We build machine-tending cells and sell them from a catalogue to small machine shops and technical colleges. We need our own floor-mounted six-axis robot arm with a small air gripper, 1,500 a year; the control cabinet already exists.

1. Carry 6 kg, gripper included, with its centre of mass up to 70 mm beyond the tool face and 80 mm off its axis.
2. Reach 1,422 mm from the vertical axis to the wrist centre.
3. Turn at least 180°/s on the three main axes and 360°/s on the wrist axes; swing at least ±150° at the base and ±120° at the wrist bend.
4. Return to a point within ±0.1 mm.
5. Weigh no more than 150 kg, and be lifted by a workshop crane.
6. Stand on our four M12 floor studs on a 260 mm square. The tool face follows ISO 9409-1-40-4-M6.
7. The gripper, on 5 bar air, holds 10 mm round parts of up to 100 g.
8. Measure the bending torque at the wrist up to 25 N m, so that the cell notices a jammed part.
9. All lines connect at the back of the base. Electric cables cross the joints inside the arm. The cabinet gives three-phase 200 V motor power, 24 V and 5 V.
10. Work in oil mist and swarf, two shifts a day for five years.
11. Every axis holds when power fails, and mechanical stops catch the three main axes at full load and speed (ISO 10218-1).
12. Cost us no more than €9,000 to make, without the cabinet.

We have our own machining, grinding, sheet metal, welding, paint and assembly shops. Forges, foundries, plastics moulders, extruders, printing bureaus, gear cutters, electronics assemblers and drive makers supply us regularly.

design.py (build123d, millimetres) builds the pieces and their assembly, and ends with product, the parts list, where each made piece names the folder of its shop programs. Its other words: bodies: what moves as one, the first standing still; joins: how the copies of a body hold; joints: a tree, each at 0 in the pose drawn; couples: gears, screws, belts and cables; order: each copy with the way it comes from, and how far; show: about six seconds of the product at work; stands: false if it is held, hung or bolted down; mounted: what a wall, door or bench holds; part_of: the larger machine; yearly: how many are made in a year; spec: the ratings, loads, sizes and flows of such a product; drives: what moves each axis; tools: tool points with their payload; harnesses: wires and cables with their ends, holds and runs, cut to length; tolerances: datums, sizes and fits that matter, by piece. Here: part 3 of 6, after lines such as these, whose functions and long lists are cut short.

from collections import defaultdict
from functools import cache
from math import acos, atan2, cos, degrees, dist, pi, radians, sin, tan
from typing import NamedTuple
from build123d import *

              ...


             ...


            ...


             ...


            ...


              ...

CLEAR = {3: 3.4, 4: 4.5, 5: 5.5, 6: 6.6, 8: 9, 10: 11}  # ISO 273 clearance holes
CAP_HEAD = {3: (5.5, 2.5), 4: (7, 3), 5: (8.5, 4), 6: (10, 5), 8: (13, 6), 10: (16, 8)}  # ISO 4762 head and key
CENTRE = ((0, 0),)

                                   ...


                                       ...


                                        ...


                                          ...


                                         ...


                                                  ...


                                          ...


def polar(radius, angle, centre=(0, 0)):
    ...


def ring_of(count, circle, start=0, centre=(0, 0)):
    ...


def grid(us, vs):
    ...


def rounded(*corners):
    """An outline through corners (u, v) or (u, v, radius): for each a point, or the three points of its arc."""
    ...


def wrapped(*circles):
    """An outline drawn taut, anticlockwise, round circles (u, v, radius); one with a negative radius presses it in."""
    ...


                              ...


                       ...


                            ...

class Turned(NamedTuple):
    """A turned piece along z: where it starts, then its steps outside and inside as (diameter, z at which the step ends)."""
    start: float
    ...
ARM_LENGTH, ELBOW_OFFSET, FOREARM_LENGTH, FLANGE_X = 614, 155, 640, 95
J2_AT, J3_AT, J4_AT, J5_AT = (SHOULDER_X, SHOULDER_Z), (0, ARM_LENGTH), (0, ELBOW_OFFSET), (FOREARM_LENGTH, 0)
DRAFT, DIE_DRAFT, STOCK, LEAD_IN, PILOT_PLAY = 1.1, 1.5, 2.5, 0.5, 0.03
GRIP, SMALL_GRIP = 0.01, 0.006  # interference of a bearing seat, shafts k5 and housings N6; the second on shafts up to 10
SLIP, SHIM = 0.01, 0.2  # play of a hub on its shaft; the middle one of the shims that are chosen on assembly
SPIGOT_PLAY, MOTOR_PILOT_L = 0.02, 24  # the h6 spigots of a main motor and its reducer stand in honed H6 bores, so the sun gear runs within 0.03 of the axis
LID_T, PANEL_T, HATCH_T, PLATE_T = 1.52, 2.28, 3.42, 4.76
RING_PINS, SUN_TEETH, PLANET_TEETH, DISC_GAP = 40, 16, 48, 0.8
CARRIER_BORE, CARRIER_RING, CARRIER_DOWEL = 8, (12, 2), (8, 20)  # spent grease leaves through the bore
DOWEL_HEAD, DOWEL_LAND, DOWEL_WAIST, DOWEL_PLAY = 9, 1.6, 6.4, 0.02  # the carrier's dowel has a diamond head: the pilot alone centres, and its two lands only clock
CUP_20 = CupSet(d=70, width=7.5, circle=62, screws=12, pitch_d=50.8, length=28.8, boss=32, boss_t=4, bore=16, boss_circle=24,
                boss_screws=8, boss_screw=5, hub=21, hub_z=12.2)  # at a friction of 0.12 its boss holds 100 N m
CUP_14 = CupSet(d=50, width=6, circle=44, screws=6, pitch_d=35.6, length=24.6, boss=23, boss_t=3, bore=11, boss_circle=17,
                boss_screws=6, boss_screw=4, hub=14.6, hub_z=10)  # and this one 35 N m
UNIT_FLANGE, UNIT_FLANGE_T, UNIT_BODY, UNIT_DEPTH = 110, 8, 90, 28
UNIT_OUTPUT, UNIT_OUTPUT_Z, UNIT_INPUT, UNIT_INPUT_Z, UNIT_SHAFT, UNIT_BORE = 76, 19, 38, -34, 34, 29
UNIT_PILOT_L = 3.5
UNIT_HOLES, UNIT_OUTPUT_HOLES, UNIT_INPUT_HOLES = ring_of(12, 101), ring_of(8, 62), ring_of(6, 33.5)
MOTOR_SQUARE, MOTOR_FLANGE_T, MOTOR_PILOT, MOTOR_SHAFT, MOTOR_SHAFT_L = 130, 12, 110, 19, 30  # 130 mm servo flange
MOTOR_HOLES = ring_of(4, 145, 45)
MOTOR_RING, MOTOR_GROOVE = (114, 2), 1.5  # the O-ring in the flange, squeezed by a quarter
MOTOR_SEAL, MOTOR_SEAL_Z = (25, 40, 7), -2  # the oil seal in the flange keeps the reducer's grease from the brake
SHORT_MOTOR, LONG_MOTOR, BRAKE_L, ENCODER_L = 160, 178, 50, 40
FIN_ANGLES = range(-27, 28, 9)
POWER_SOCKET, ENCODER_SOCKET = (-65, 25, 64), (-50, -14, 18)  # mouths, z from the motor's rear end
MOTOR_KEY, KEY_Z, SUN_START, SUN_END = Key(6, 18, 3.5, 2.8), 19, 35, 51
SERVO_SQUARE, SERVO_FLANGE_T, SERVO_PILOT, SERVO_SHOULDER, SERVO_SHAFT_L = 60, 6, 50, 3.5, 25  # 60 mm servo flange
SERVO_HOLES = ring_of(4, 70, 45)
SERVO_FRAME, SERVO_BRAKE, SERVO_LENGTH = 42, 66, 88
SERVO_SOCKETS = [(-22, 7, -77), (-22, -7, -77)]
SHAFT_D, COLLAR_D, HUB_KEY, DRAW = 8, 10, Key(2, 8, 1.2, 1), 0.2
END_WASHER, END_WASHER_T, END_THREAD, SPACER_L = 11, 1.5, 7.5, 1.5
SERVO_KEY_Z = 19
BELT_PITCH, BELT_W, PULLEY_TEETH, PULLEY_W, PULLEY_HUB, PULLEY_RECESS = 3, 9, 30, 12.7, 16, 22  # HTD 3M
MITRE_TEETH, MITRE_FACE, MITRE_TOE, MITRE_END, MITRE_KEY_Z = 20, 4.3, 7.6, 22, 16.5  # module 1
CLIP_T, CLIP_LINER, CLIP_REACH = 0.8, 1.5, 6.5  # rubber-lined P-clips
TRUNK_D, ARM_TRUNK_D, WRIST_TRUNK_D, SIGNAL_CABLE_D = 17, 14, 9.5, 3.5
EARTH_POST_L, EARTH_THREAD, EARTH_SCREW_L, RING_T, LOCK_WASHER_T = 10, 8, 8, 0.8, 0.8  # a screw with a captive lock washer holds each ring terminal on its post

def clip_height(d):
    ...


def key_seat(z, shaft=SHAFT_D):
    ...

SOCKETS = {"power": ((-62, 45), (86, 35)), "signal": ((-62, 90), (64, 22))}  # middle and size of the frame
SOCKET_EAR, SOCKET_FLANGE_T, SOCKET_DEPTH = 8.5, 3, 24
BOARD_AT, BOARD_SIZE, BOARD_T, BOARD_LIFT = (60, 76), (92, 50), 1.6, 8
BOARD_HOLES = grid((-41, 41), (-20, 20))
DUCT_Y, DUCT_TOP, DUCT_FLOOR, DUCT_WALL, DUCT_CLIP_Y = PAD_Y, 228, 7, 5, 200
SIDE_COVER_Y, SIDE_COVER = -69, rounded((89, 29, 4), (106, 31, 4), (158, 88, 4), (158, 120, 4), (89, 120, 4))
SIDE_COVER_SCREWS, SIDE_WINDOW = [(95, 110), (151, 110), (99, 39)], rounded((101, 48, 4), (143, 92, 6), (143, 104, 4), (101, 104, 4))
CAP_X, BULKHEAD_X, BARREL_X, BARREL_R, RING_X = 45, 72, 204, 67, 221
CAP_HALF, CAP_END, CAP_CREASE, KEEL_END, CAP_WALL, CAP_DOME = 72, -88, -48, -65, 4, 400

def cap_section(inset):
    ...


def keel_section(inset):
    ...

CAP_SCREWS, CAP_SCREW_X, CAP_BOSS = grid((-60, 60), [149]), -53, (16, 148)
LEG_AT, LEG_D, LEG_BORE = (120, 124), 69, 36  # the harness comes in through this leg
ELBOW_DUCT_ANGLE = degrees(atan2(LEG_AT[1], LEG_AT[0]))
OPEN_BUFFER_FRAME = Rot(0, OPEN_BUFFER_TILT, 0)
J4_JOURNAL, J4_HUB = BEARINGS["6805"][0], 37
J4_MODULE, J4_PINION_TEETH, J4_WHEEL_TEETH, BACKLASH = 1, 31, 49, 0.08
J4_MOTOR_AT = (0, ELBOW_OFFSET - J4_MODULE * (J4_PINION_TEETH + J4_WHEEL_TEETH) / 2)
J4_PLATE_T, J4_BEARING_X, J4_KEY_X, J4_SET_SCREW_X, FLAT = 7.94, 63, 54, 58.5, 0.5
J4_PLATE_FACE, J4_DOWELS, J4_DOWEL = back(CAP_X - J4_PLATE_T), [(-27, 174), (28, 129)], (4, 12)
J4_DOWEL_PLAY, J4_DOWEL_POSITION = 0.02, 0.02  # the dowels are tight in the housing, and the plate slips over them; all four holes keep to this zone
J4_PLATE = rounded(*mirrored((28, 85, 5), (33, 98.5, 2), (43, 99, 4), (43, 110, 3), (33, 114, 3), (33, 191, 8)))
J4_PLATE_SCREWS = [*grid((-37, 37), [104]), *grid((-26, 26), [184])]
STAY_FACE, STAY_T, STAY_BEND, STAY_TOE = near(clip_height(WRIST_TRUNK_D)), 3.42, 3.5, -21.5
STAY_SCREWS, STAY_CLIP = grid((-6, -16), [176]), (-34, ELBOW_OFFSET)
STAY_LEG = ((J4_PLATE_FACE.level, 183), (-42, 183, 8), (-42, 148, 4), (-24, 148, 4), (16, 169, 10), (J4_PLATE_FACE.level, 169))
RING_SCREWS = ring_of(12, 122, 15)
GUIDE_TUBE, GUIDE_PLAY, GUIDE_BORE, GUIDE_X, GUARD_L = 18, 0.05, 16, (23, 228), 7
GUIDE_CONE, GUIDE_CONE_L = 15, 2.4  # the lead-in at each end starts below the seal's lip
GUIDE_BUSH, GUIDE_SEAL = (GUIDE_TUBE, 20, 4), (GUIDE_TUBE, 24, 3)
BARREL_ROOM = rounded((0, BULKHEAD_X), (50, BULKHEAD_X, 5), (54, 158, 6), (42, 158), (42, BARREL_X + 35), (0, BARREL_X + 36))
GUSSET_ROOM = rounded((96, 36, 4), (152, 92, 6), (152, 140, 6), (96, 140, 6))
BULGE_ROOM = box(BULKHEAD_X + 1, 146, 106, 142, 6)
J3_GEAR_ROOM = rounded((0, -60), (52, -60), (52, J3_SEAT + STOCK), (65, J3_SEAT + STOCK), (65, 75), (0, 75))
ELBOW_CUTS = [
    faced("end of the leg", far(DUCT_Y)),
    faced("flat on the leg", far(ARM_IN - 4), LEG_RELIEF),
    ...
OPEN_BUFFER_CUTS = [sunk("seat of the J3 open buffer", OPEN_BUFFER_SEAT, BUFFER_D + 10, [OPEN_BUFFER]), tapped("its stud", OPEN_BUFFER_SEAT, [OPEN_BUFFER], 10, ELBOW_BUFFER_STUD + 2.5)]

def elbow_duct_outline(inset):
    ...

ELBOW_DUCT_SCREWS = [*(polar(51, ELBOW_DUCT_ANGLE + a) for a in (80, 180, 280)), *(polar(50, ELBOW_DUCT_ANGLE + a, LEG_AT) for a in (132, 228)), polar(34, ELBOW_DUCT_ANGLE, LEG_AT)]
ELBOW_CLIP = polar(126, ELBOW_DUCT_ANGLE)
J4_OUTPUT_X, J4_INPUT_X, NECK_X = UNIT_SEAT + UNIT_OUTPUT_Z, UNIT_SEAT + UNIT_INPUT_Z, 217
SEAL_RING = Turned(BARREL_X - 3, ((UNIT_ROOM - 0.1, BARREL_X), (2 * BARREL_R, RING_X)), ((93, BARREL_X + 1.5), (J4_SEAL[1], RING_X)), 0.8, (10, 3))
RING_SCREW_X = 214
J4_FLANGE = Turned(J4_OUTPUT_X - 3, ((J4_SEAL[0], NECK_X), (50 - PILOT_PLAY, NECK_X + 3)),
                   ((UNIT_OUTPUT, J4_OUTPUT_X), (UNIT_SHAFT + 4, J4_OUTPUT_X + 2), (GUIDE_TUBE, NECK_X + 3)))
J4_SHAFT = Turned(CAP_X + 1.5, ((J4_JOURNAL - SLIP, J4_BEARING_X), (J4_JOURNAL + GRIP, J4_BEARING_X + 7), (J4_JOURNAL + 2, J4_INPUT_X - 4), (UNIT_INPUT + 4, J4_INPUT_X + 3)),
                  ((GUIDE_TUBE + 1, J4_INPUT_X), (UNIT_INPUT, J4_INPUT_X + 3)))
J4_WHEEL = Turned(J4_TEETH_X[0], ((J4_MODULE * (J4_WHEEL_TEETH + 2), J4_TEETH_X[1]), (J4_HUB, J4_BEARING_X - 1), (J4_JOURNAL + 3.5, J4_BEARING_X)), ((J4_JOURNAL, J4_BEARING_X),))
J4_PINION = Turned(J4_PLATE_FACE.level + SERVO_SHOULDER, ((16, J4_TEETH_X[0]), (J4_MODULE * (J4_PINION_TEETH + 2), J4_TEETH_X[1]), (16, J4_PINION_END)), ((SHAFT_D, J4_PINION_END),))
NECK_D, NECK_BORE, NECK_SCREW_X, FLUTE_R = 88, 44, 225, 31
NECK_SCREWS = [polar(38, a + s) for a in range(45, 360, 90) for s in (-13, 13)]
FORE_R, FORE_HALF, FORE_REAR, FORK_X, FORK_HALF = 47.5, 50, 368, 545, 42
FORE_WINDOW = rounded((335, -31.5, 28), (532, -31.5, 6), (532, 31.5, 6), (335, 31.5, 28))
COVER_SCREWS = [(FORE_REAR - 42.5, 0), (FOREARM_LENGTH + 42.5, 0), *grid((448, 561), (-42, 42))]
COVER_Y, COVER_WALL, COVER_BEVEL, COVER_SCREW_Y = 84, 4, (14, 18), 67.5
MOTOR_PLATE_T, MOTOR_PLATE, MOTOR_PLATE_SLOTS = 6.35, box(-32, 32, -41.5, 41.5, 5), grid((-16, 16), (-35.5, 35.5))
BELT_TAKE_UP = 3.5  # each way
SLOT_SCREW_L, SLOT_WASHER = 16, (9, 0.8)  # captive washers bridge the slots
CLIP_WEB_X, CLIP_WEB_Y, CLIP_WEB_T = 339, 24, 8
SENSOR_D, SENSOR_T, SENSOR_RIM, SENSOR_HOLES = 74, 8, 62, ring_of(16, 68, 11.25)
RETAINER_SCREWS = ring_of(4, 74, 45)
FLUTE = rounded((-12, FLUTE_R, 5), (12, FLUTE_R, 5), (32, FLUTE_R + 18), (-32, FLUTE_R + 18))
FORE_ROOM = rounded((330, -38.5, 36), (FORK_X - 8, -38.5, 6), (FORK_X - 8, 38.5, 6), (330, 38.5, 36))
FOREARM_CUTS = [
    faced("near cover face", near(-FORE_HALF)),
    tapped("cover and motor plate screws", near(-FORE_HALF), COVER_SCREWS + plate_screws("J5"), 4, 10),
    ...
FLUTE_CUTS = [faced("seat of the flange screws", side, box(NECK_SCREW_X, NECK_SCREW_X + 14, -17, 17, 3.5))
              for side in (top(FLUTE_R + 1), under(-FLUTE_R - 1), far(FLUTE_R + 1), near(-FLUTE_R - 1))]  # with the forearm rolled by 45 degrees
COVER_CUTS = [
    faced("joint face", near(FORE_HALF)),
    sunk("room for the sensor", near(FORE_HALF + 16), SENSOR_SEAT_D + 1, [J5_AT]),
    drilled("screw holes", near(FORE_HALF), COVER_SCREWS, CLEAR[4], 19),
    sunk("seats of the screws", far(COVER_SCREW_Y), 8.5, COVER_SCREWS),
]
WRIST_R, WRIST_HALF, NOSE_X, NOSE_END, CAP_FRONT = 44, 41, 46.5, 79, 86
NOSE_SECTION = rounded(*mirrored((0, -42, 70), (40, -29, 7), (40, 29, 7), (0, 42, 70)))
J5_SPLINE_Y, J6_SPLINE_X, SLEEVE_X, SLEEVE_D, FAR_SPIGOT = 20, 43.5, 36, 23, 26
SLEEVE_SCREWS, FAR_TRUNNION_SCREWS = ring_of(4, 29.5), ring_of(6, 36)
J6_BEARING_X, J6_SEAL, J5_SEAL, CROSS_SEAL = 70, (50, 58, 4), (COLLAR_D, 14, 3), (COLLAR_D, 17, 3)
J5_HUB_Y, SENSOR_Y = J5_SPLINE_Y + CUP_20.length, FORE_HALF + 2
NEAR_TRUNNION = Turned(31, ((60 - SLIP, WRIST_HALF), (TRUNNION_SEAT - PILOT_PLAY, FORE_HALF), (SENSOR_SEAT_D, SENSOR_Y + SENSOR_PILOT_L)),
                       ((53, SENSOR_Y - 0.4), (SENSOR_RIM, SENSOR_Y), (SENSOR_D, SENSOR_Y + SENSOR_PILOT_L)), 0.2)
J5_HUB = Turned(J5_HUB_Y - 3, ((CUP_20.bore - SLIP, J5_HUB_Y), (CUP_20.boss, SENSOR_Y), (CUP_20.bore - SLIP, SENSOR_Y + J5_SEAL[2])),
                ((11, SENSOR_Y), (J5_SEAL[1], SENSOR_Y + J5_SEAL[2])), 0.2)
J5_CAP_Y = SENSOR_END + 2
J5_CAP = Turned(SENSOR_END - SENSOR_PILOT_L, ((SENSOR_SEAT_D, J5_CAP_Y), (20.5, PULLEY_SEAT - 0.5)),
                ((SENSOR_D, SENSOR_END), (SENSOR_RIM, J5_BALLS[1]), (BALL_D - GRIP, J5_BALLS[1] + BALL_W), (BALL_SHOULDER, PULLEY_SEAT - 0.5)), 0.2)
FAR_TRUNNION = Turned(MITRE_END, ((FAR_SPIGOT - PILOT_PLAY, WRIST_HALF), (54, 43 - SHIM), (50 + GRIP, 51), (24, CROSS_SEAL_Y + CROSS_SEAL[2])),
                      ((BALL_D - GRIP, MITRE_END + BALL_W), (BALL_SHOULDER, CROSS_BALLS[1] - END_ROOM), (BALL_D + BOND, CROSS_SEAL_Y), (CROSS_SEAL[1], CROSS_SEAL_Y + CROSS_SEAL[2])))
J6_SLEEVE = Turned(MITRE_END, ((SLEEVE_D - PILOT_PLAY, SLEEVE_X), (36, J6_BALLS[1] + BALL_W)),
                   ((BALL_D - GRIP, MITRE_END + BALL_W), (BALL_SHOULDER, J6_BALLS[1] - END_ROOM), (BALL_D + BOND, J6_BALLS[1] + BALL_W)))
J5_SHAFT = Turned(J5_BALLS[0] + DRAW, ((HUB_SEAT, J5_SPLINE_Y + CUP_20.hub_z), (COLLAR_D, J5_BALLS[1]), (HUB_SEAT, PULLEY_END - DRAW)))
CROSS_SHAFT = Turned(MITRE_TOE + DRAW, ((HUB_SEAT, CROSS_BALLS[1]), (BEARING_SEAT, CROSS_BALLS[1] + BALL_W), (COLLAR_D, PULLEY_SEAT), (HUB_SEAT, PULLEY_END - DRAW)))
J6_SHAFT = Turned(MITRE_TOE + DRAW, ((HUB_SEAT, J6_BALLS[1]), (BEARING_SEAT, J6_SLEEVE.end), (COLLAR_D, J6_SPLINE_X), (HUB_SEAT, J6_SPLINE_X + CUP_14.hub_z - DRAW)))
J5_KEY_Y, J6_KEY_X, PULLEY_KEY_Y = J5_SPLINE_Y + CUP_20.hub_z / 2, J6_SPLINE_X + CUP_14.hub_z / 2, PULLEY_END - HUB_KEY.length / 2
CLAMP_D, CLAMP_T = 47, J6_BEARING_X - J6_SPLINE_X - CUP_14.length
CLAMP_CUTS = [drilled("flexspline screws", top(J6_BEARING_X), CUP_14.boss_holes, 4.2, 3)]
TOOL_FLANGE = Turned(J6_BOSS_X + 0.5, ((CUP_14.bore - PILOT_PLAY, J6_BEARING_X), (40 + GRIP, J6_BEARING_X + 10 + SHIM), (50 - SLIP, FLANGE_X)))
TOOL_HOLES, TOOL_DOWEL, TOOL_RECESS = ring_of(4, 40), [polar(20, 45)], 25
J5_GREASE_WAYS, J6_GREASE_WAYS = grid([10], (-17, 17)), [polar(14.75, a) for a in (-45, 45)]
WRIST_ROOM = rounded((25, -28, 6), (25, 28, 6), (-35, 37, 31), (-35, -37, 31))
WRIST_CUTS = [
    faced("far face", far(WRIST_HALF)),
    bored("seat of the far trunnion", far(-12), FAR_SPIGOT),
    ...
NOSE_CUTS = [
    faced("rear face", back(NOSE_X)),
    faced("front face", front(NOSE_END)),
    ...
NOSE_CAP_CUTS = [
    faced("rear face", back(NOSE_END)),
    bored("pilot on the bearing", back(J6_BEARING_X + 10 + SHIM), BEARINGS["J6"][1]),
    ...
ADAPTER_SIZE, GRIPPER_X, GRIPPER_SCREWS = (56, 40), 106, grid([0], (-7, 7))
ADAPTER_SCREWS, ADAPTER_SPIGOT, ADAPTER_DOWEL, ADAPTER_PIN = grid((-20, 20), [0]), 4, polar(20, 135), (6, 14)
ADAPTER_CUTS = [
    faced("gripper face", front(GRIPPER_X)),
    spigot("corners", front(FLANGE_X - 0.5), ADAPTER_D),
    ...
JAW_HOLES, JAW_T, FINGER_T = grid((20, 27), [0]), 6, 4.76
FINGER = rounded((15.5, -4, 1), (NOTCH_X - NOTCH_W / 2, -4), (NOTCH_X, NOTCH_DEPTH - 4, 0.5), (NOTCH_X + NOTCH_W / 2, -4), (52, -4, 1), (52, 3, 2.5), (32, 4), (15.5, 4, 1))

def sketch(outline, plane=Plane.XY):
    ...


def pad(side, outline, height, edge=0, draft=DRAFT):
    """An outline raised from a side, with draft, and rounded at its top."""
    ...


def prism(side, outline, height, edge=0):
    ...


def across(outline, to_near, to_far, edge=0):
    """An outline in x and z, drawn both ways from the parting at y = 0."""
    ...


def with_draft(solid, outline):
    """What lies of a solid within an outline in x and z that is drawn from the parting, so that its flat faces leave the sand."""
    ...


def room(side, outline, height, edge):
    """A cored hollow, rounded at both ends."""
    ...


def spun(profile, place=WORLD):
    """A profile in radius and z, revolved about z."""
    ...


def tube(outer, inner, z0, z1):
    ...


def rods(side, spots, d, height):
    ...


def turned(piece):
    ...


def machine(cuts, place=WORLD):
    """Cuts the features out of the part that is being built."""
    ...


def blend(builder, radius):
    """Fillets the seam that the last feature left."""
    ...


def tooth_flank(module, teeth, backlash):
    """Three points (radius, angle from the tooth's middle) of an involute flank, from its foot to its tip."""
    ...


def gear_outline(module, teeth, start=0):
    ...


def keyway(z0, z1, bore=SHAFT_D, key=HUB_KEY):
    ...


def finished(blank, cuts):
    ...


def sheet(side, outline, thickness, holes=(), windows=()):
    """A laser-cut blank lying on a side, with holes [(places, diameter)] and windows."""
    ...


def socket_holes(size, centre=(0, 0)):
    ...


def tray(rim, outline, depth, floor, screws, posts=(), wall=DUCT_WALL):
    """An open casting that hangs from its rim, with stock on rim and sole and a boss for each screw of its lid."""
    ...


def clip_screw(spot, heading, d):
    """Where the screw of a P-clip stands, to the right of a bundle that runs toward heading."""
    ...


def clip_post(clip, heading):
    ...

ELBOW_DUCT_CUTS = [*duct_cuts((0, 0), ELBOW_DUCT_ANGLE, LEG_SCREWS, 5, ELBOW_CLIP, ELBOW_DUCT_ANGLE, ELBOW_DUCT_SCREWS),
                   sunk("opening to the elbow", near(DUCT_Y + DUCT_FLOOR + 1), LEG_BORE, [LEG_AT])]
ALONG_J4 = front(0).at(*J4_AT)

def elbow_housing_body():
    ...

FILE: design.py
@cache
def elbow_housing_rooms():
    with BuildPart() as hollow:
        add(spun(BARREL_ROOM, ALONG_J4))
        add(room(far(-58), GUSSET_ROOM, 106, 3))
        add(room(far(10), BULGE_ROOM, 50, 4))
        add(prism(far(20), disc(LEG_BORE, LEG_AT), DUCT_Y + 10))
        add(prism(near(-50), SIDE_WINDOW, 45))
    return [hollow.part, spun(J3_GEAR_ROOM, far(0).at())]

def make_elbow_housing():
    with BuildPart() as housing:
        add(elbow_housing_body())
        add(elbow_housing_rooms(), mode=Mode.SUBTRACT)
        machine(ELBOW_CUTS)
        machine(OPEN_BUFFER_CUTS, OPEN_BUFFER_FRAME)
    return housing.part


def make_gusset_cover():
    return sheet(near(SIDE_COVER_Y), SIDE_COVER, LID_T, [(SIDE_COVER_SCREWS, CLEAR[4])])


CAP_CUTS = [
    faced("joint face", front(CAP_X)),
    sunk("seats of the screws", back(CAP_SCREW_X), 12, CAP_SCREWS),
    drilled("screw holes", back(CAP_SCREW_X), CAP_SCREWS, CLEAR[6], 8),
]


def cap_form(inset):
    """The rear cap's skin, or with an inset the room in it: a drafted hood with a domed end, a keel and two screw pockets."""
    mouth = back(CAP_X + STOCK)
    with BuildPart() as form:
        add(pad(mouth, cap_section(inset), mouth.level - CAP_CREASE, draft=1.5))
        extrude(form.faces().sort_by(Axis.X)[0], amount=CAP_CREASE - CAP_END + 1, taper=9)
        with Locations(Location((CAP_END + CAP_DOME, 0, 150), (0, 0, 0))):
            Sphere(CAP_DOME - inset, mode=Mode.INTERSECT)
        fillet(form.faces().filter_by(GeomType.SPHERE).edges(), 8 - inset)
        add(pad(mouth, keel_section(inset), mouth.level - KEEL_END - inset, 4, draft=1.5))
        for y, z in CAP_SCREWS:
            pocket = slot((y, z), (1.5 * y, z), 15 + 2 * inset)
            add(pad(front(CAP_END - 2), pocket, CAP_SCREW_X - CAP_END + 1 + 1.5 * inset, draft=1.5), mode=Mode.SUBTRACT)
    return form.part


@cache
def rear_cap_body():
    with BuildPart() as body:
        add(cap_form(0))
        add([pad(side, disc(38, CAP_BOSS), 7, 1.5, draft=10) for side in (near(4 - CAP_HALF), far(CAP_HALF - 4))])
        blend(body, 2)
    return body.part


def make_rear_cap():
    with BuildPart() as cap:
        add(rear_cap_body())
        add(cap_form(CAP_WALL), mode=Mode.SUBTRACT)
        machine(CAP_CUTS)
    return cap.part


def elbow_duct_casting():
    return tray(far(DUCT_TOP), elbow_duct_outline, DUCT_TOP - DUCT_Y, DUCT_FLOOR, ELBOW_DUCT_SCREWS, [clip_post(ELBOW_CLIP, ELBOW_DUCT_ANGLE)])


def make_elbow_duct():
    return finished(elbow_duct_casting(), ELBOW_DUCT_CUTS)


def make_elbow_duct_lid():
    return sheet(far(DUCT_TOP), elbow_duct_outline(0), LID_T, [(ELBOW_DUCT_SCREWS, CLEAR[4])])


J4_MOTOR_SCREWS = [(y, J4_MOTOR_AT[1] + z) for y, z in SERVO_HOLES]
J4_PLATE_CUTS = [
    bored("pilot of the motor", J4_PLATE_FACE.lifted(-4), SERVO_PILOT, [J4_MOTOR_AT]),
    lead_in("lead-in", J4_PLATE_FACE, SERVO_PILOT, [J4_MOTOR_AT]),
    bored("seat of the tube's seal", J4_PLATE_FACE.lifted(-GUIDE_SEAL[2] - 0.5), GUIDE_SEAL[1], [J4_AT]),
    bored("seat of the tube's bush", back(CAP_X + 0.5), GUIDE_BUSH[1], [J4_AT]),
    reamed("dowel holes", J4_PLATE_FACE, J4_DOWELS, J4_DOWEL[0] + J4_DOWEL_PLAY, J4_PLATE_T + 0.5),
    tapped("motor screws", J4_PLATE_FACE, J4_MOTOR_SCREWS, 5, 10),
    tapped("bracket screws", J4_PLATE_FACE, STAY_SCREWS, 4, 10),
]


def j4_motor_plate_blank():
    return sheet(back(CAP_X), J4_PLATE, J4_PLATE_T, [(J4_PLATE_SCREWS, 5.8), ([J4_MOTOR_AT], 38), ([J4_AT], GUIDE_BUSH[1] - 3)])


def make_j4_motor_plate():
    return finished(j4_motor_plate_blank(), J4_PLATE_CUTS)


STAY_CLIP_SCREW = clip_screw(STAY_CLIP, 180, WRIST_TRUNK_D)
STAY_CUTS = [tapped("clip screw", STAY_FACE, [STAY_CLIP_SCREW], 5, STAY_T + 2)]


def make_harness_bracket():
    x, y, t = J4_PLATE_FACE.level, STAY_FACE.level, STAY_T
    section = rounded((x, STAY_TOE), (x, y + t, STAY_BEND + t), (x - 90, y + t), (x - 90, y), (x - t, y, STAY_BEND), (x - t, STAY_TOE))
    with BuildPart() as bracket:
        add(prism(top(ELBOW_OFFSET - 40), section, 80))
        add(prism(far(STAY_TOE), rounded(*STAY_LEG), 40), mode=Mode.INTERSECT)
        add(rods(J4_PLATE_FACE, STAY_SCREWS, CLEAR[4], t), mode=Mode.SUBTRACT)
        machine(STAY_CUTS)
    return bracket.part


J4_WHEEL_CUTS = [tapped("set screw", back(-J4_HUB / 2), [(0, J4_SET_SCREW_X)], 4, 7.5)]


def spur_gear(blank, teeth):
    with BuildPart() as gear:
        add(turned(blank))
        add(prism(top(blank.start), gear_outline(J4_MODULE, teeth), blank.end - blank.start), mode=Mode.INTERSECT)
        add(keyway(blank.start, blank.end, blank.inside[0][0]), mode=Mode.SUBTRACT)
    return gear.part


def make_j4_pinion():
    return spur_gear(J4_PINION, J4_PINION_TEETH)


def make_j4_wheel():
    return finished(spur_gear(J4_WHEEL, J4_WHEEL_TEETH), J4_WHEEL_CUTS)


J4_SHAFT_CUTS = [
    drilled("flange screws", top(J4_INPUT_X), UNIT_INPUT_HOLES, CLEAR[3], 4.5),
    key_seat(J4_KEY_X, J4_JOURNAL),
    faced("flat for the set screw", back(FLAT - J4_JOURNAL / 2), box(-12, 12, J4_SET_SCREW_X - 2.5, J4_SET_SCREW_X + 2.5, 2.2)),
]
J4_FLANGE_CUTS = [
    sunk("seats of the output screws", top(J4_OUTPUT_X + 7), 10, UNIT_OUTPUT_HOLES),
    drilled("output screws", top(J4_OUTPUT_X + 7), UNIT_OUTPUT_HOLES, CLEAR[5], 7.5),
    tapped("forearm screws", top(NECK_X), NECK_SCREWS, 5, 10),
]
SEAL_RING_CUTS = [
    *(faced("notch for a screw", top(RING_SCREW_X), slot(spot, (1.2 * spot[0], 1.2 * spot[1]), 9)) for spot in RING_SCREWS),
    drilled("screw holes", top(RING_SCREW_X), RING_SCREWS, CLEAR[4], RING_SCREW_X - BARREL_X + 0.5),
]


def make_j4_shaft():
    return finished(turned(J4_SHAFT), J4_SHAFT_CUTS)


def make_j4_flange():
    return finished(turned(J4_FLANGE), J4_FLANGE_CUTS)


def make_seal_ring():
    return finished(turned(SEAL_RING), SEAL_RING_CUTS)


def make_guide_tube():
    (z0, z1), r = GUIDE_X, (GUIDE_TUBE - GUIDE_PLAY) / 2
    tip = r - GUIDE_CONE_L * tan(radians(GUIDE_CONE))
    with BuildPart() as guide:
        add(spun(rounded((GUIDE_BORE / 2, z0), (tip, z0), (r, z0 + GUIDE_CONE_L), (r, z1 - GUIDE_CONE_L), (tip, z1), (GUIDE_BORE / 2, z1))))
    return guide.part


# ---------------------------------------------------------------- forearm

def fore_outline(inset):
    return slot((FORE_REAR, 0), J5_AT, 2 * (FORE_R - inset))


@cache
def forearm_body():
    with BuildPart() as body:
        add(with_draft(prism(front(NECK_X - 6), disc(NECK_D), FORE_REAR - NECK_X + 10), box(NECK_X - 3.5, 400, -60, 60)))
        flange = across(box(NECK_X - 10, NECK_SCREW_X + 3, -70, 70), 70, 70)
        add([Rot(a, 0, 0) * prism(front(NECK_SCREW_X), FLUTE, 160) - flange for a in range(45, 360, 90)], mode=Mode.SUBTRACT)
        add(across(fore_outline(-1), FORE_HALF + STOCK, FORE_HALF + STOCK))
        blend(body, 3)
    return body.part


@cache
def forearm_rooms():
    with BuildPart() as hollow:
        add(room(far(-FORK_HALF), FORE_ROOM, 2 * FORK_HALF, 3))
        add(prism(far(-FORE_HALF - 25), FORE_WINDOW, 2 * FORE_HALF + 50))
        add(spun(rounded((0, NECK_X - 41), (NECK_BORE / 2, NECK_X - 40), (NECK_BORE / 2, FORE_REAR), (0, FORE_REAR)), front(0).at()))
        add(prism(top(-FORE_R), box(320, CLIP_WEB_X + 7, CLIP_WEB_Y, CLIP_WEB_Y + CLIP_WEB_T, 2), 2 * FORE_R), mode=Mode.SUBTRACT)
    return [hollow.part, prism(top(-70), box(FORK_X + STOCK, 710, STOCK - FORK_HALF, FORK_HALF - STOCK, 10), 140)]


def make_forearm():
    with BuildPart() as forearm:
        add(forearm_body())
        add(forearm_rooms(), mode=Mode.SUBTRACT)
        machine(FOREARM_CUTS)
        machine(FLUTE_CUTS, Rot(-45, 0, 0))
    return forearm.part


def cover_form(inset):
    with BuildPart() as form:
        add(pad(far(FORE_HALF - STOCK), fore_outline(inset), COVER_Y - FORE_HALF + STOCK - inset, draft=2))
        face = form.faces().sort_by(Axis.Y)[-1]
        chamfer(face.edges(), *(size - inset / 2 for size in COVER_BEVEL), reference=face)
        fillet([e for e in form.edges() if e.bounding_box().size.Y < 0.1 and e.center().Y > FORE_HALF], 7 - inset)
    return form.part


def side_cover_casting():
    with BuildPart() as hollow:
        add(cover_form(COVER_WALL))
        add([pad(near(COVER_Y), disc(14, spot), COVER_Y - FORE_HALF + 2 * STOCK, draft=2) for spot in COVER_SCREWS], mode=Mode.SUBTRACT)
    with BuildPart() as casting:
        add(cover_form(0))
        add(hollow.part, mode=Mode.SUBTRACT)
    return casting.part


def make_side_cover():
    return finished(side_cover_casting(), COVER_CUTS)


MOTOR_PLATE_CUTS = [tapped("motor screws", top(MOTOR_PLATE_T), SERVO_HOLES, 5, 8.5)]


def motor_plate_blank():
    return sheet(top(0), MOTOR_PLATE, MOTOR_PLATE_T, [(CENTRE, SERVO_PILOT + 0.4)], [slot((x - BELT_TAKE_UP, y), (x + BELT_TAKE_UP, y), 4.8) for x, y in MOTOR_PLATE_SLOTS])


def make_motor_plate():
    return finished(motor_plate_blank(), MOTOR_PLATE_CUTS)


def make_bearing_retainer():
    lobes = [circle for a in range(45, 360, 90) for circle in ((*polar(37, a), 5), (0, 0, 36))]
    return sheet(top(FORE_HALF), wrapped(*lobes), PANEL_T, [(CENTRE, 61), (RETAINER_SCREWS, CLEAR[3])])


# ---------------------------------------------------------------- wrist and gripper

def wrist_body_casting():
    with BuildPart() as casting:
        add(across(disc(2 * WRIST_R + 1), WRIST_HALF + STOCK, WRIST_HALF + STOCK))
        add(prism(front(0), NOSE_SECTION, NOSE_X + 4))
        add(across(box(-60, NOSE_X + 3.5, -60, 60), 50, 50), mode=Mode.INTERSECT)
    return casting.part


def wrist_body_rooms():
    with BuildPart() as hollow:
        add(room(far(-10), WRIST_ROOM, 39, 4))
        add(rods(far(0), CENTRE, FAR_SPIGOT - 5, 62) + rods(front(0), CENTRE, SLEEVE_D - 6, 70))
    return [hollow.part, prism(far(-62), disc(CUP_20.d - 5), 62 - J5_SPLINE_Y - STOCK, 3)]


def make_wrist_body():
    return finished(wrist_body_casting() - wrist_body_rooms(), WRIST_CUTS)


def nose_ring(start, end, bore, edge=0):
    with BuildPart() as casting:
        add(pad(front(start - STOCK), NOSE_SECTION, end - start + 2 * STOCK, edge))
        add(pad(back(end + STOCK), disc(bore), end - start + 2 * STOCK, draft=3), mode=Mode.SUBTRACT)
    return casting.part


def wrist_nose_casting():
    return nose_ring(NOSE_X, NOSE_END, 49)


def make_wrist_nose():
    return finished(wrist_nose_casting(), NOSE_CUTS)


def nose_cap_casting():
    return nose_ring(NOSE_END, CAP_FRONT, 50, 6.5)


def make_nose_cap():
    return finished(nose_cap_casting(), NOSE_CAP_CUTS)


def end_threads(shaft):
    return [tapped("end screw", side, CENTRE, 3, END_THREAD) for side in (under(shaft.start), top(shaft.end))]


NEAR_TRUNNION_CUTS = [drilled("sensor screws", top(SENSOR_Y), SENSOR_HOLES, CLEAR[3], 2.5), tapped("jacking threads", top(SENSOR_Y), ring_of(2, 68, 90), 3, 3.5)]
J5_HUB_CUTS = [drilled("flexspline screws", top(SENSOR_Y), CUP_20.boss_holes, CLEAR[CUP_20.boss_screw], SENSOR_Y - J5_HUB_Y + 0.5)]
J5_CAP_CUTS = [drilled("sensor screws", top(J5_CAP_Y), SENSOR_HOLES, CLEAR[3], 2.5)]
FAR_TRUNNION_CUTS = [drilled("screw holes", top(51), FAR_TRUNNION_SCREWS, CLEAR[3], 10.5)]
J6_SLEEVE_CUTS = [drilled("screw holes", top(J6_SLEEVE.end), SLEEVE_SCREWS, CLEAR[3], 3.5),
                  drilled("grease ways", top(J6_SLEEVE.end), [(z, -y) for y, z in J6_GREASE_WAYS], 4, 3.5)]
J5_SHAFT_CUTS = [key_seat(J5_KEY_Y), key_seat(PULLEY_KEY_Y)]
CROSS_SHAFT_CUTS = [key_seat(MITRE_KEY_Z), key_seat(PULLEY_KEY_Y)]
J6_SHAFT_CUTS = [key_seat(MITRE_KEY_Z), key_seat(J6_KEY_X)]
TOOL_FLANGE_CUTS = [
    bored("recess", top(FLANGE_X - 6), TOOL_RECESS),
    lead_in("lead-in", top(FLANGE_X), TOOL_RECESS),
    tapped("tool screws", top(FLANGE_X), TOOL_HOLES, 6, 9.5),
    reamed("dowel hole", top(FLANGE_X), TOOL_DOWEL, 6, 7),
    tapped("flexspline screws", under(J6_BEARING_X), CUP_14.boss_holes, CUP_14.boss_screw, 8.5),
]


def make_near_trunnion():
    return finished(turned(NEAR_TRUNNION), NEAR_TRUNNION_CUTS)


def make_j5_hub():
    return finished(turned(J5_HUB), J5_HUB_CUTS)


def make_j5_bearing_cap():
    return finished(turned(J5_CAP), J5_CAP_CUTS)


def make_far_trunnion():
    return finished(turned(FAR_TRUNNION), FAR_TRUNNION_CUTS)


def make_j6_sleeve():
    return finished(turned(J6_SLEEVE), J6_SLEEVE_CUTS)


def make_j5_shaft():
    return finished(turned(J5_SHAFT), J5_SHAFT_CUTS + end_threads(J5_SHAFT))


def make_cross_shaft():
    return finished(turned(CROSS_SHAFT), CROSS_SHAFT_CUTS + end_threads(CROSS_SHAFT))


def make_j6_shaft():
    return finished(turned(J6_SHAFT), J6_SHAFT_CUTS + end_threads(J6_SHAFT))


def clamp_disc_blank(thickness):
    return sheet(under(J6_BEARING_X + (thickness - CLAMP_T) / 2), disc(CLAMP_D), thickness, [(CENTRE, CUP_14.bore + 0.2)])


def make_clamp_disc():
    return finished(clamp_disc_blank(CLAMP_T), CLAMP_CUTS)


def make_tool_flange():
    return finished(turned(TOOL_FLANGE), TOOL_FLANGE_CUTS)


def gripper_adapter_blank():
    w, h = ADAPTER_SIZE
    return prism(front(FLANGE_X - ADAPTER_SPIGOT - 1), box(-w / 2, w / 2, -h / 2, h / 2), GRIPPER_X - FLANGE_X + ADAPTER_SPIGOT + 2)


def make_gripper_adapter():
    return finished(gripper_adapter_blank(), ADAPTER_CUTS)


FINGER_CUTS = [tapped("jaw screws", top(FINGER_T / 2), JAW_HOLES, 3, 6)]


def finger_blank():
    return sheet(top(-FINGER_T / 2), FINGER, FINGER_T)


def make_finger():
    return finished(finger_blank(), FINGER_CUTS)


# ---------------------------------------------------------------- battery board

def make_battery_board():
    w, h = BOARD_SIZE
    return sheet(top(0), box(-w / 2, w / 2, -h / 2, h / 2), BOARD_T, [(BOARD_HOLES, 3.2)])


# ---------------------------------------------------------------- bought: cycloidal reducers

def hexagon(across_flats):
    return rounded(*ring_of(6, across_flats / cos(pi / 6)))


def make_reducer_case(size):
    body, seat, end = size.spigot / 2 - SPIGOT_PLAY / 2, size.spigot / 2 - 4.5, size.output_z - 4
    with BuildPart() as case:
        add(spun(rounded((seat, -size.spigot_l), (body - 0.5, -size.spigot_l), (body, 0.5 - size.spigot_l), (body, -6), (body - 1.6, -6), (body - 1.6, -3.2),
                         (body, -3.2), (body, 0), (size.flange / 2, 0), (size.flange / 2, size.flange_t), (body - 0.5, size.flange_t), (body - 0.5, end), (seat, end),
                         (seat, size.flange_t - 1), (size.pin_circle / 2, size.flange_t - 1), (size.pin_circle / 2, -2), (seat, -2))))
        add(rods(top(0), ring_of(RING_PINS, size.pin_circle), size.pin, 2 * size.disc_t + DISC_GAP))
        add(rods(top(0), size.case_holes, CLEAR[size.screw], size.flange_t), mode=Mode.SUBTRACT)
    return case.part


def make_reducer_bearing(size):
    inner, outer, width = size.output / 2 - 5.95, size.spigot / 2 - 4.5, size.spigot_l - 2
    middle = (inner + outer) / 2
    with BuildPart() as bearing:
        add([tube(2 * middle - 4, 2 * inner, 0, width), tube(2 * outer, 2 * middle + 4, 0, width)])
        with Locations((0, 0, width / 2)):
            Torus(middle, 2.8)  # the row of balls
    return bearing.part


def carrier_posts(size):
    return [polar(0.33 * size.pin_circle, a) for a in (62, 118, 242, 298)], 0.16 * size.pin_circle


def make_reducer_carrier(size):
    race = size.output - 12
    with BuildPart() as carrier:
        add(tube(race, size.module * (SUN_TEETH + 2) + 1, -size.spigot_l, -0.2))
        add(rods(top(-1), *carrier_posts(size), size.flange_t))
        add(turned(Turned(2 * size.disc_t + DISC_GAP + 0.2, ((race, size.flange_t + size.spigot_l - 2.9), (size.output - PILOT_PLAY, size.output_z)), edge=0.5)))
        add(rods(top(-size.spigot_l), ring_of(2, 2 * size.crank_x), 16.1, size.spigot_l + size.flange_t + 4), mode=Mode.SUBTRACT)
        add(rods(under(size.output_z), size.output_holes, size.output_screw, 17), mode=Mode.SUBTRACT)
        add(rods(under(size.output_z), [size.dowel()], CARRIER_DOWEL[0], 10) + rods(top(0), CENTRE, CARRIER_BORE, size.output_z), mode=Mode.SUBTRACT)
    return carrier.part


def make_reducer_crankshaft(size):
    with BuildPart() as crank:
        add(prism(under(-size.spigot_l - 2), gear_outline(size.module, PLANET_TEETH, 180 / PLANET_TEETH), 7))
        add(rods(top(-size.spigot_l - 2), CENTRE, 16, size.spigot_l + size.flange_t + 5.8))
        add(rods(top(0), [(size.throw, 0)], 22, size.disc_t) + rods(top(size.disc_t + 0.2), [(-size.throw, 0)], 22, size.disc_t))
    return crank.part


def make_reducer_disc(size):
    lobes, points = RING_PINS - 1, []
    for k in range(10 * lobes):
        t = 36 * k / lobes
        pin = Vector(polar(size.pin_circle / 2, t)) - Vector(polar(size.throw, RING_PINS * t))
        outward = Vector(polar(size.pin_circle / 2, t)) - Vector(polar(size.throw * RING_PINS, RING_PINS * t))
        points.append(pin - outward.normalized() * (size.pin / 2 + 0.08))
    posts, post_d = carrier_posts(size)
    with BuildPart() as lobed:
        with BuildSketch():
            add(sketch(tuple(tuple((p.X, p.Y) for p in (points + points[:1])[k:k + 3]) for k in range(0, len(points), 2))))
            Circle(11, mode=Mode.SUBTRACT)
            with PolarLocations(size.crank_x, 2):
                Circle(11.05, mode=Mode.SUBTRACT)
            with Locations(*posts):
                Circle(post_d / 2 + size.throw + 0.4, mode=Mode.SUBTRACT)
        extrude(amount=size.disc_t)
    return lobed.part


def make_reducer_input_gear(size):
    with BuildPart() as gear:
        add(turned(Turned(8, ((32, SUN_START),), ((MOTOR_SHAFT, MOTOR_SHAFT_L), (CLEAR[5], SUN_START)), 0.5)))
        add(prism(under(SUN_END), gear_outline(size.module, SUN_TEETH), SUN_END - SUN_START + 1))
        add(keyway(7, MOTOR_SHAFT_L, MOTOR_SHAFT, MOTOR_KEY), mode=Mode.SUBTRACT)
        Hole(CLEAR[5] / 2, 2 * SUN_END)
    return gear.part


def make_lip_seal(shaft, bore, width):
    """As it is sold: its lip is smaller than the shaft, and its rim larger than the bore."""
    r, o = shaft / 2 - 0.5, bore / 2 + 0.1
    return spun(rounded((r, 0), (o, 0), (o, width), (0.75 * o + 0.25 * r, width), (0.75 * o + 0.25 * r, width / 3),
                        (0.3 * o + 0.7 * r, width / 3), (0.3 * o + 0.7 * r, 0.8 * width), (r, 0.7 * width), (r + 0.5, width / 3)))

def make_o_ring(bore, cord):
    with BuildPart() as ring:
        Torus((bore + cord) / 2, cord / 2)
    return ring.part


# ---------------------------------------------------------------- bought: servo motors. The flange is on z = 0 and the shaft points up.

def motor_section(square, holes, flute):
    with BuildSketch() as section:
        Rectangle(square, square)
        for x, y in holes:
            add(sketch(slot((x, y), (2 * x, 2 * y), flute)), mode=Mode.SUBTRACT)
    return section.sketch


def make_motor_frame(length):
    stack, rear = BRAKE_L + ENCODER_L - length, ENCODER_L - length
    with BuildPart() as frame:
        with BuildSketch():
            Rectangle(MOTOR_SQUARE, MOTOR_SQUARE)
            Circle(83, mode=Mode.INTERSECT)
        extrude(amount=-MOTOR_FLANGE_T)
        extrude(motor_section(MOTOR_SQUARE - 8, [(1.25 * x, 1.25 * y) for x, y in MOTOR_HOLES], 62), amount=stack)
        add(turned(Turned(-1, ((MOTOR_PILOT - SPIGOT_PLAY, 5),), edge=0.5)))
        add(spun(rounded((0, stack), (59, stack), (59, rear + 12, 2), (53, rear + 12), (52, rear, 4), (0, rear))))  # brake housing
        fin = prism(far(-2), rounded((55, stack), (66, stack), (66, rear + 22, 3), (58, rear + 12.5), (55, rear + 12.5)), 4)
        add([Rot(0, 0, way + a) * fin for way in (90, 270, 0)[:2 + (length == LONG_MOTOR)] for a in FIN_ANGLES])
        add(prism(near(4 - MOTOR_SQUARE / 2), box(-24, 24, -58, -20, 2), 0.8))  # rating plate
        x, y, z = POWER_SOCKET
        add(room(top(z - length - 19), box(x - 13, -40, -y, y, 3), 38, 2))  # terminal box
        add(rods(under(z - length - 19), grid([x], (-y + 6, y - 6)), 6, 2))
        add(turned(Turned(rear - 1, ((14, rear + 6), (90, stack - 6), (25.1, stack + 4), (108, -10), (25.1, MOTOR_SEAL_Z), (MOTOR_SEAL[1], 6)), edge=0.1)), mode=Mode.SUBTRACT)
        add(rods(under(0), MOTOR_HOLES, CLEAR[8], MOTOR_FLANGE_T), mode=Mode.SUBTRACT)
        add(rods(near(y), [(x, z - length)], 17, 8), mode=Mode.SUBTRACT)
        add(tube(MOTOR_RING[0] + 4.8, MOTOR_RING[0] - 0.6, -MOTOR_GROOVE, 1), mode=Mode.SUBTRACT)
    return frame.part


def make_stator(outer, bore, z0, z1):
    with BuildPart() as stator:
        add(tube(outer, bore, z0 + 6, z1 - 6))
        coil = prism(front(bore / 2 + 1.5), box(-bore / 8.5, bore / 8.5, z0 + 1, z1 - 1, bore / 12), (outer - bore) / 2 - 6)
        add([Rot(0, 0, a) * coil for a in range(0, 360, 30)])
    return stator.part


def make_motor_rotor(length):
    stack = BRAKE_L + ENCODER_L - length
    with BuildPart() as rotor:
        add(turned(Turned(16 - length, ((10, ENCODER_L + 7 - length), (25, stack + 4.2), (60, -10.2), (25, 5), (MOTOR_SHAFT, MOTOR_SHAFT_L)), edge=0.5)))
        add(Pos(0, 0, KEY_Z) * make_key(MOTOR_KEY, MOTOR_SHAFT), mode=Mode.SUBTRACT)
        add(rods(under(MOTOR_SHAFT_L), CENTRE, 5, 13), mode=Mode.SUBTRACT)
    return rotor.part


def make_brake(outer, bore, z0, z1):
    return turned(Turned(z0, ((outer, z1 - 7), (outer - 6, z1 - 5), (outer - 14, z1 - 2), (outer - 6, z1)), ((bore, z1),)))


def make_motor_encoder():
    x, y, z = ENCODER_SOCKET
    with BuildPart() as encoder:
        add(pad(under(ENCODER_L), disc(80), ENCODER_L, 4, draft=4))
        add(prism(under(ENCODER_L), box(x, -10, -26, 26, 5), ENCODER_L - 2, 2))
        add(rods(under(2), grid([x + 6], (-13, 13)), 5, 1.5))
        add(turned(Turned(5, ((60, ENCODER_L - 5), (10.1, ENCODER_L + 1)))), mode=Mode.SUBTRACT)
        add(tube(62, 12, 12, 13.6))  # its circuit board
        add(rods(front(x), [(y, z)], 12, 8), mode=Mode.SUBTRACT)
    return encoder.part


def make_power_plug():
    return turned(Turned(-7, ((17, 0), (21, 12), (18, 26), (13, 32)), edge=0.8))


def make_encoder_plug():
    with BuildPart() as plug:
        add(turned(Turned(-7, ((12, 0), (19, 9), (17, 28)), edge=1.5)))
        add(rods(far(0), [(0, 19)], 12, 20))
    return plug.part


def make_key(key, shaft):
    return prism(key.floor(shaft), key.outline(), key.width)


def make_servo_frame():
    with BuildPart() as frame:
        add(prism(under(0), box(-SERVO_SQUARE / 2, SERVO_SQUARE / 2, -SERVO_SQUARE / 2, SERVO_SQUARE / 2, 7), SERVO_FLANGE_T))
        extrude(motor_section(SERVO_SQUARE - 2, [(1.15 * x, 1.15 * y) for x, y in SERVO_HOLES], 22), amount=-SERVO_BRAKE)
        add(turned(Turned(-1, ((SERVO_PILOT - PILOT_PLAY, 3),))))
        add(turned(Turned(-SERVO_BRAKE - 1, ((9, 3 - SERVO_BRAKE), (46, -SERVO_FRAME - 2), (10.1, 2 - SERVO_FRAME), (52, -6), (10.1, 4)), edge=0.1)), mode=Mode.SUBTRACT)
        add(rods(under(0), SERVO_HOLES, CLEAR[5], SERVO_FLANGE_T), mode=Mode.SUBTRACT)
    return frame.part


def make_servo_rotor():
    with BuildPart() as rotor:
        add(turned(Turned(10 - SERVO_LENGTH, ((6, 3.5 - SERVO_BRAKE), (10, 2.2 - SERVO_FRAME), (26, -6.2), (COLLAR_D, SERVO_SHOULDER), (SHAFT_D, SERVO_SHAFT_L)))))
        add([Pos(0, 0, SERVO_KEY_Z) * make_key(HUB_KEY, SHAFT_D), *rods(under(SERVO_SHAFT_L), CENTRE, 3, END_THREAD)], mode=Mode.SUBTRACT)
    return rotor.part


def make_servo_encoder():
    with BuildPart() as encoder:
        add(prism(under(-SERVO_BRAKE), rounded((SERVO_SOCKETS[0][0], -18, 3), (20, -18, 16), (20, 18, 16), (SERVO_SOCKETS[0][0], 18, 3)), SERVO_LENGTH - SERVO_BRAKE, 2))
        add(turned(Turned(2 - SERVO_LENGTH, ((30, -SERVO_BRAKE - 3), (6.1, 1 - SERVO_BRAKE)))), mode=Mode.SUBTRACT)
        add(tube(31, 8, 7 - SERVO_LENGTH, 8 - SERVO_LENGTH))  # its circuit board
    return encoder.part


# ---------------------------------------------------------------- bought: wrist gearing

def make_unit_housing():
    with BuildPart() as housing:
        add(turned(Turned(-UNIT_DEPTH, ((UNIT_BODY - PILOT_PLAY, 0), (UNIT_FLANGE, UNIT_FLANGE_T), (UNIT_BODY, UNIT_OUTPUT_Z - UNIT_PILOT_L)),
                          ((UNIT_SHAFT + 0.2, 2), (UNIT_OUTPUT + 0.2, UNIT_OUTPUT_Z - UNIT_PILOT_L)), 0.5)))
        add(rods(top(0), UNIT_HOLES, CLEAR[4], UNIT_FLANGE_T), mode=Mode.SUBTRACT)
    return housing.part


def make_unit_output():
    with BuildPart() as output:
        add(turned(Turned(2.3, ((UNIT_OUTPUT - PILOT_PLAY, UNIT_OUTPUT_Z),), ((UNIT_SHAFT + 0.9, UNIT_OUTPUT_Z),))))
        add(rods(under(UNIT_OUTPUT_Z), UNIT_OUTPUT_HOLES, 5, 8.5), mode=Mode.SUBTRACT)
    return output.part


def make_unit_input():
    with BuildPart() as shaft:
        add(turned(Turned(UNIT_INPUT_Z, ((UNIT_INPUT - PILOT_PLAY, -UNIT_DEPTH - 0.4), (UNIT_SHAFT, UNIT_OUTPUT_Z + 1)), ((UNIT_BORE, UNIT_OUTPUT_Z + 1),))))
        add(rods(top(UNIT_INPUT_Z), UNIT_INPUT_HOLES, 3, 4.8), mode=Mode.SUBTRACT)
    return shaft.part


def make_circular_spline(size):
    with BuildPart() as spline:
        add(turned(Turned(0, ((size.d - PILOT_PLAY, size.width),), ((size.pitch_d + 0.1, size.width),))))  # the fine teeth
        add(rods(top(0), size.holes, 3.5, size.width), mode=Mode.SUBTRACT)
    return spline.part


def make_flexspline(size):
    r, end, boss = size.pitch_d / 2 - 0.15, size.length, size.boss / 2
    with BuildPart() as cup:
        add(spun(rounded((r - 0.9, 0.3), (r, 0.3), (r, size.width), (r - 0.3, size.width + 1), (r - 0.3, end - 0.4, 2), (boss, end - 0.4), (boss, end), (size.bore / 2, end),
                         (size.bore / 2, end - size.boss_t), (boss, end - size.boss_t), (boss, end - 1), (r - 0.9, end - 1, 1.4))))
        add(rods(under(end), size.boss_holes, CLEAR[size.boss_screw], size.boss_t), mode=Mode.SUBTRACT)
    return cup.part


def make_wave_generator(size):
    with BuildPart() as plug:
        add(turned(Turned(0, ((size.hub, 0.8), (size.pitch_d - 2.3, size.width), (size.hub, size.hub_z)), ((SHAFT_D, size.hub_z),))))
        add(tube(0.86 * size.pitch_d, 0.78 * size.pitch_d, size.width - 2, size.width + 1), mode=Mode.SUBTRACT)
        add(keyway(0, size.hub_z), mode=Mode.SUBTRACT)
    return plug.part


def make_torque_sensor():
    with BuildPart() as sensor:
        add(turned(Turned(0, ((SENSOR_D - SLIP, SENSOR_T),), ((CUP_20.bore, SENSOR_T),))))
        add(tube(SENSOR_RIM - 1, SENSOR_RIM - 3, SENSOR_T - 2, SENSOR_T + 1), mode=Mode.SUBTRACT)
        add([Rot(0, 0, a) * prism(top(SENSOR_T - 2), box(22, 29.5, -6, 6, 1), 3) for a in range(20, 360, 90)], mode=Mode.SUBTRACT)  # potted gauge pockets
        add(rods(top(0), SENSOR_HOLES, CLEAR[3], SENSOR_T) + rods(top(0), CUP_20.boss_holes, CUP_20.boss_screw, SENSOR_T), mode=Mode.SUBTRACT)
    return sensor.part


PULLEY_R = PULLEY_TEETH * BELT_PITCH / (2 * pi)


def make_pulley(seat):
    """Its bore starts at the seat: on a hub if that lies below the pulley, in a recess if above."""
    tip = PULLEY_R - 0.38
    teeth = [polar(r, 360 * k / PULLEY_TEETH + a) for k in range(PULLEY_TEETH) for r, a in ((tip, -4.7), (tip - 1.3, -3), (tip - 1.3, 3), (tip, 4.7))]
    with BuildPart() as pulley:
        add(prism(top(0), rounded(*teeth), PULLEY_W))
        add(rods(top(0), CENTRE, 32, 1.2) + rods(under(PULLEY_W), CENTRE, 32, 1.2))
        if seat < 0:
            add(rods(under(0), CENTRE, PULLEY_HUB, -seat))
        else:
            add(rods(top(0), CENTRE, PULLEY_RECESS, seat), mode=Mode.SUBTRACT)
        add([*rods(top(seat), CENTRE, SHAFT_D, PULLEY_W - seat), keyway(seat, PULLEY_W)], mode=Mode.SUBTRACT)
    return pulley.part


def make_belt(teeth):
    span = (teeth - PULLEY_TEETH) * BELT_PITCH / 2

    def along(s, height):
        half, s = divmod(s, teeth * BELT_PITCH / 2)
        x, y = (s, PULLEY_R + height) if s < span else polar(PULLEY_R + height, 90 - degrees((s - span) / PULLEY_R), (span, 0))
        return (span - x, -y) if half else (x, y)

    inside = [along((k + 0.5) * BELT_PITCH + u, h) for k in range(teeth) for u, h in ((-1, -0.36), (-0.5, -1.5), (0.5, -1.5), (1, -0.36))]
    with BuildPart() as belt:
        extrude(Face(sketch(slot((0, 0), (span, 0), 2 * PULLEY_R + 1.6)).outer_wire(), [Wire.make_polygon(inside)]), amount=BELT_W, dir=(0, 0, 1))
    return belt.part


def make_mitre_gear():
    """Its apex is the origin and its hub points up."""
    r, slope = MITRE_TEETH / 2, sin(pi / 4)
    flank, toe = tooth_flank(1, MITRE_TEETH / slope, BACKLASH), 1 - MITRE_FACE * slope / r
    flank = [(r / slope - 1.6, flank[0][1]), *flank]
    heel = [Vector(*polar(q * slope, s * a / slope), 2 * r - q * slope) for s in (-1, 1) for q, a in flank[::-s]]
    heel = [p * (2 * r / (p.X + p.Z)) for p in heel]
    root = (r - 1.25 * slope, r + 1.25 * slope)
    with BuildPart() as gear:
        add(spun(rounded((SHAFT_D / 2, MITRE_TOE), (MITRE_TOE * root[0] / root[1], MITRE_TOE), root, (8, 12), (8, MITRE_END - 1), (5.2, MITRE_END - 1), (5.2, MITRE_END), (SHAFT_D / 2, MITRE_END))))
        tooth = Solid.make_loft([Wire.make_polygon([p * f for p in heel]) for f in (toe + 0.01, 0.99)], ruled=True)
        add([Rot(0, 0, 360 * k / MITRE_TEETH) * tooth for k in range(MITRE_TEETH)])
        add(keyway(MITRE_TOE, MITRE_END), mode=Mode.SUBTRACT)
    return gear.part


def make_spacer(z0, z1):
    return tube(COLLAR_D, SHAFT_D + 0.1, z0, z1)


def make_inner_ring(bore, outer, width):
    return turned(Turned(0, ((bore + 0.32 * (outer - bore), width),), ((bore, width),), 0.2))


def make_outer_ring(bore, outer, width):
    inside, land = (bore + 0.32 * (outer - bore)) / 2 + 0.05, (outer - 0.32 * (outer - bore)) / 2
    return spun(rounded((inside, 0.3), (land, 0.3), (land, 0), (outer / 2, 0, 0.3), (outer / 2, width, 0.3), (land, width), (land, width - 0.3), (inside, width - 0.3)))


# ---------------------------------------------------------------- bought: fasteners and fittings

def make_cap_screw(m, length):
    head, key = CAP_HEAD[m]
    with BuildPart() as screw:
        add(spun(rounded((0, -length), (0.4 * m, -length), (m / 2, 0.1 * m - length), (m / 2, 0), (head / 2, 0), (head / 2, 0.9 * m), (0.45 * head, m), (0, m))))
        add(prism(under(m), hexagon(key), 0.55 * m), mode=Mode.SUBTRACT)
    return screw.part


def make_button_screw(m, length):
    with BuildPart() as screw:
        add(spun((((0, -length),), ((m / 2, -length),), ((m / 2, 0),), ((0.95 * m, 0), (0.75 * m, 0.36 * m), (0.4 * m, 0.55 * m)), ((0, 0.55 * m),))))
        add(prism(under(0.55 * m), hexagon({3: 2, 4: 2.5, 8: 5}[m]), 0.35 * m), mode=Mode.SUBTRACT)
    return screw.part


def make_set_screw(m, length):
    with BuildPart() as screw:
        add(turned(Turned(-length, ((m, 0),))))
        add(prism(under(0), hexagon(m / 2), 1.6), mode=Mode.SUBTRACT)
    return screw.part


def make_nut(m, flats, height):
    with BuildPart() as nut:
        add(prism(top(0), hexagon(flats), height))
        add(turned(Turned(0, ((1.16 * flats, height),), edge=0.09 * flats)), mode=Mode.INTERSECT)
        Hole(m / 2)
    return nut.part


def make_earth_screw():
    with BuildPart() as screw:
        add(Pos(0, 0, LOCK_WASHER_T) * make_cap_screw(4, EARTH_SCREW_L))
        add(rods(top(0), CENTRE, 8, LOCK_WASHER_T))  # the washer's teeth
    return screw.part


def make_washer_screw():
    with BuildPart() as screw:
        add(Pos(0, 0, SLOT_WASHER[1]) * make_cap_screw(4, SLOT_SCREW_L))
        add(rods(top(0), CENTRE, *SLOT_WASHER))
    return screw.part


def make_standoff(m, flats, length, stud, depth=6):
    with BuildPart() as standoff:
        add(prism(top(0), hexagon(flats), length))
        add(rods(under(0), CENTRE, m, stud))
        add(rods(under(length), CENTRE, m, depth), mode=Mode.SUBTRACT)
    return standoff.part


def make_screw_plug(m, length):
    with BuildPart() as plug:
        add(turned(Turned(-length, ((m, 0), (m + 4, 3)))))
        add(prism(under(3), hexagon(m / 2), m / 2), mode=Mode.SUBTRACT)
    return plug.part


def make_dowel(d, length):
    return turned(Turned(0, ((d, length),), edge=0.5))


def make_diamond_dowel(d, length):
    """Its head bears along y, and is relieved along x."""
    r, neck = (d - DOWEL_PLAY) / 2, top(length - DOWEL_HEAD)
    land = (DOWEL_LAND / 2, (r ** 2 - (DOWEL_LAND / 2) ** 2) ** 0.5)
    relief = rounded((DOWEL_WAIST / 2, 0), (2 * land[0] - DOWEL_WAIST / 2, 2 * land[1]), (2 * d, 0), (2 * land[0] - DOWEL_WAIST / 2, -2 * land[1]))
    with BuildPart() as pin:
        add(make_dowel(d + GRIP, length))
        add(tube(2 * d, 2 * r, neck.level, length), mode=Mode.SUBTRACT)
        add([Rot(0, 0, a) * prism(neck, relief, DOWEL_HEAD) for a in (0, 180)], mode=Mode.SUBTRACT)
    return pin.part


def make_p_clip(d):
    with BuildPart() as clip:
        add(rods(far(-6), [(0, clip_height(d))], 2 * clip_height(d) - 0.1, 12))
        add(prism(top(0), rounded((0, -6), (d / 2 + CLIP_REACH + 6, -6, 4), (d / 2 + CLIP_REACH + 6, 6, 4), (0, 6)), 2 * CLIP_T))
        add(rods(far(-7), [(0, clip_height(d))], d, 14) + rods(top(0), [(d / 2 + CLIP_REACH, 0)], 5.3, 2), mode=Mode.SUBTRACT)
    return clip.part


def make_base_socket(name):
    """A metal frame that lies on the plate. The hood of the cabinet's cable locks to it with two M5 screws."""
    w, h = size = SOCKETS[name][1]
    ear, pins = w / 2 + SOCKET_EAR, grid([5.5 * k for k in range(2 - w // 11, w // 11 - 1)], (-h / 4, 0, h / 4))  # the contacts
    with BuildPart() as socket:
        add(sheet(top(0), box(-ear - 5, ear + 5, -h / 2 - 4, h / 2 + 4, 4), SOCKET_FLANGE_T, [(socket_holes(size), CLEAR[4]), (grid((-ear, ear), [0]), 5)]))
        add(prism(under(0), box(-w / 2, w / 2, -h / 2, h / 2, 2), SOCKET_DEPTH))
        add(prism(under(SOCKET_FLANGE_T), box(2 - w / 2, w / 2 - 2, 2 - h / 2, h / 2 - 2, 2), 16), mode=Mode.SUBTRACT)
        add(rods(top(SOCKET_FLANGE_T - 16), pins, 2.5, 12))
    return socket.part


def make_air_inlet():
    with BuildPart() as inlet:
        add(prism(top(0), hexagon(14), 5))
        add(rods(under(0), CENTRE, 12, 18))
        Hole(2)
    return inlet.part
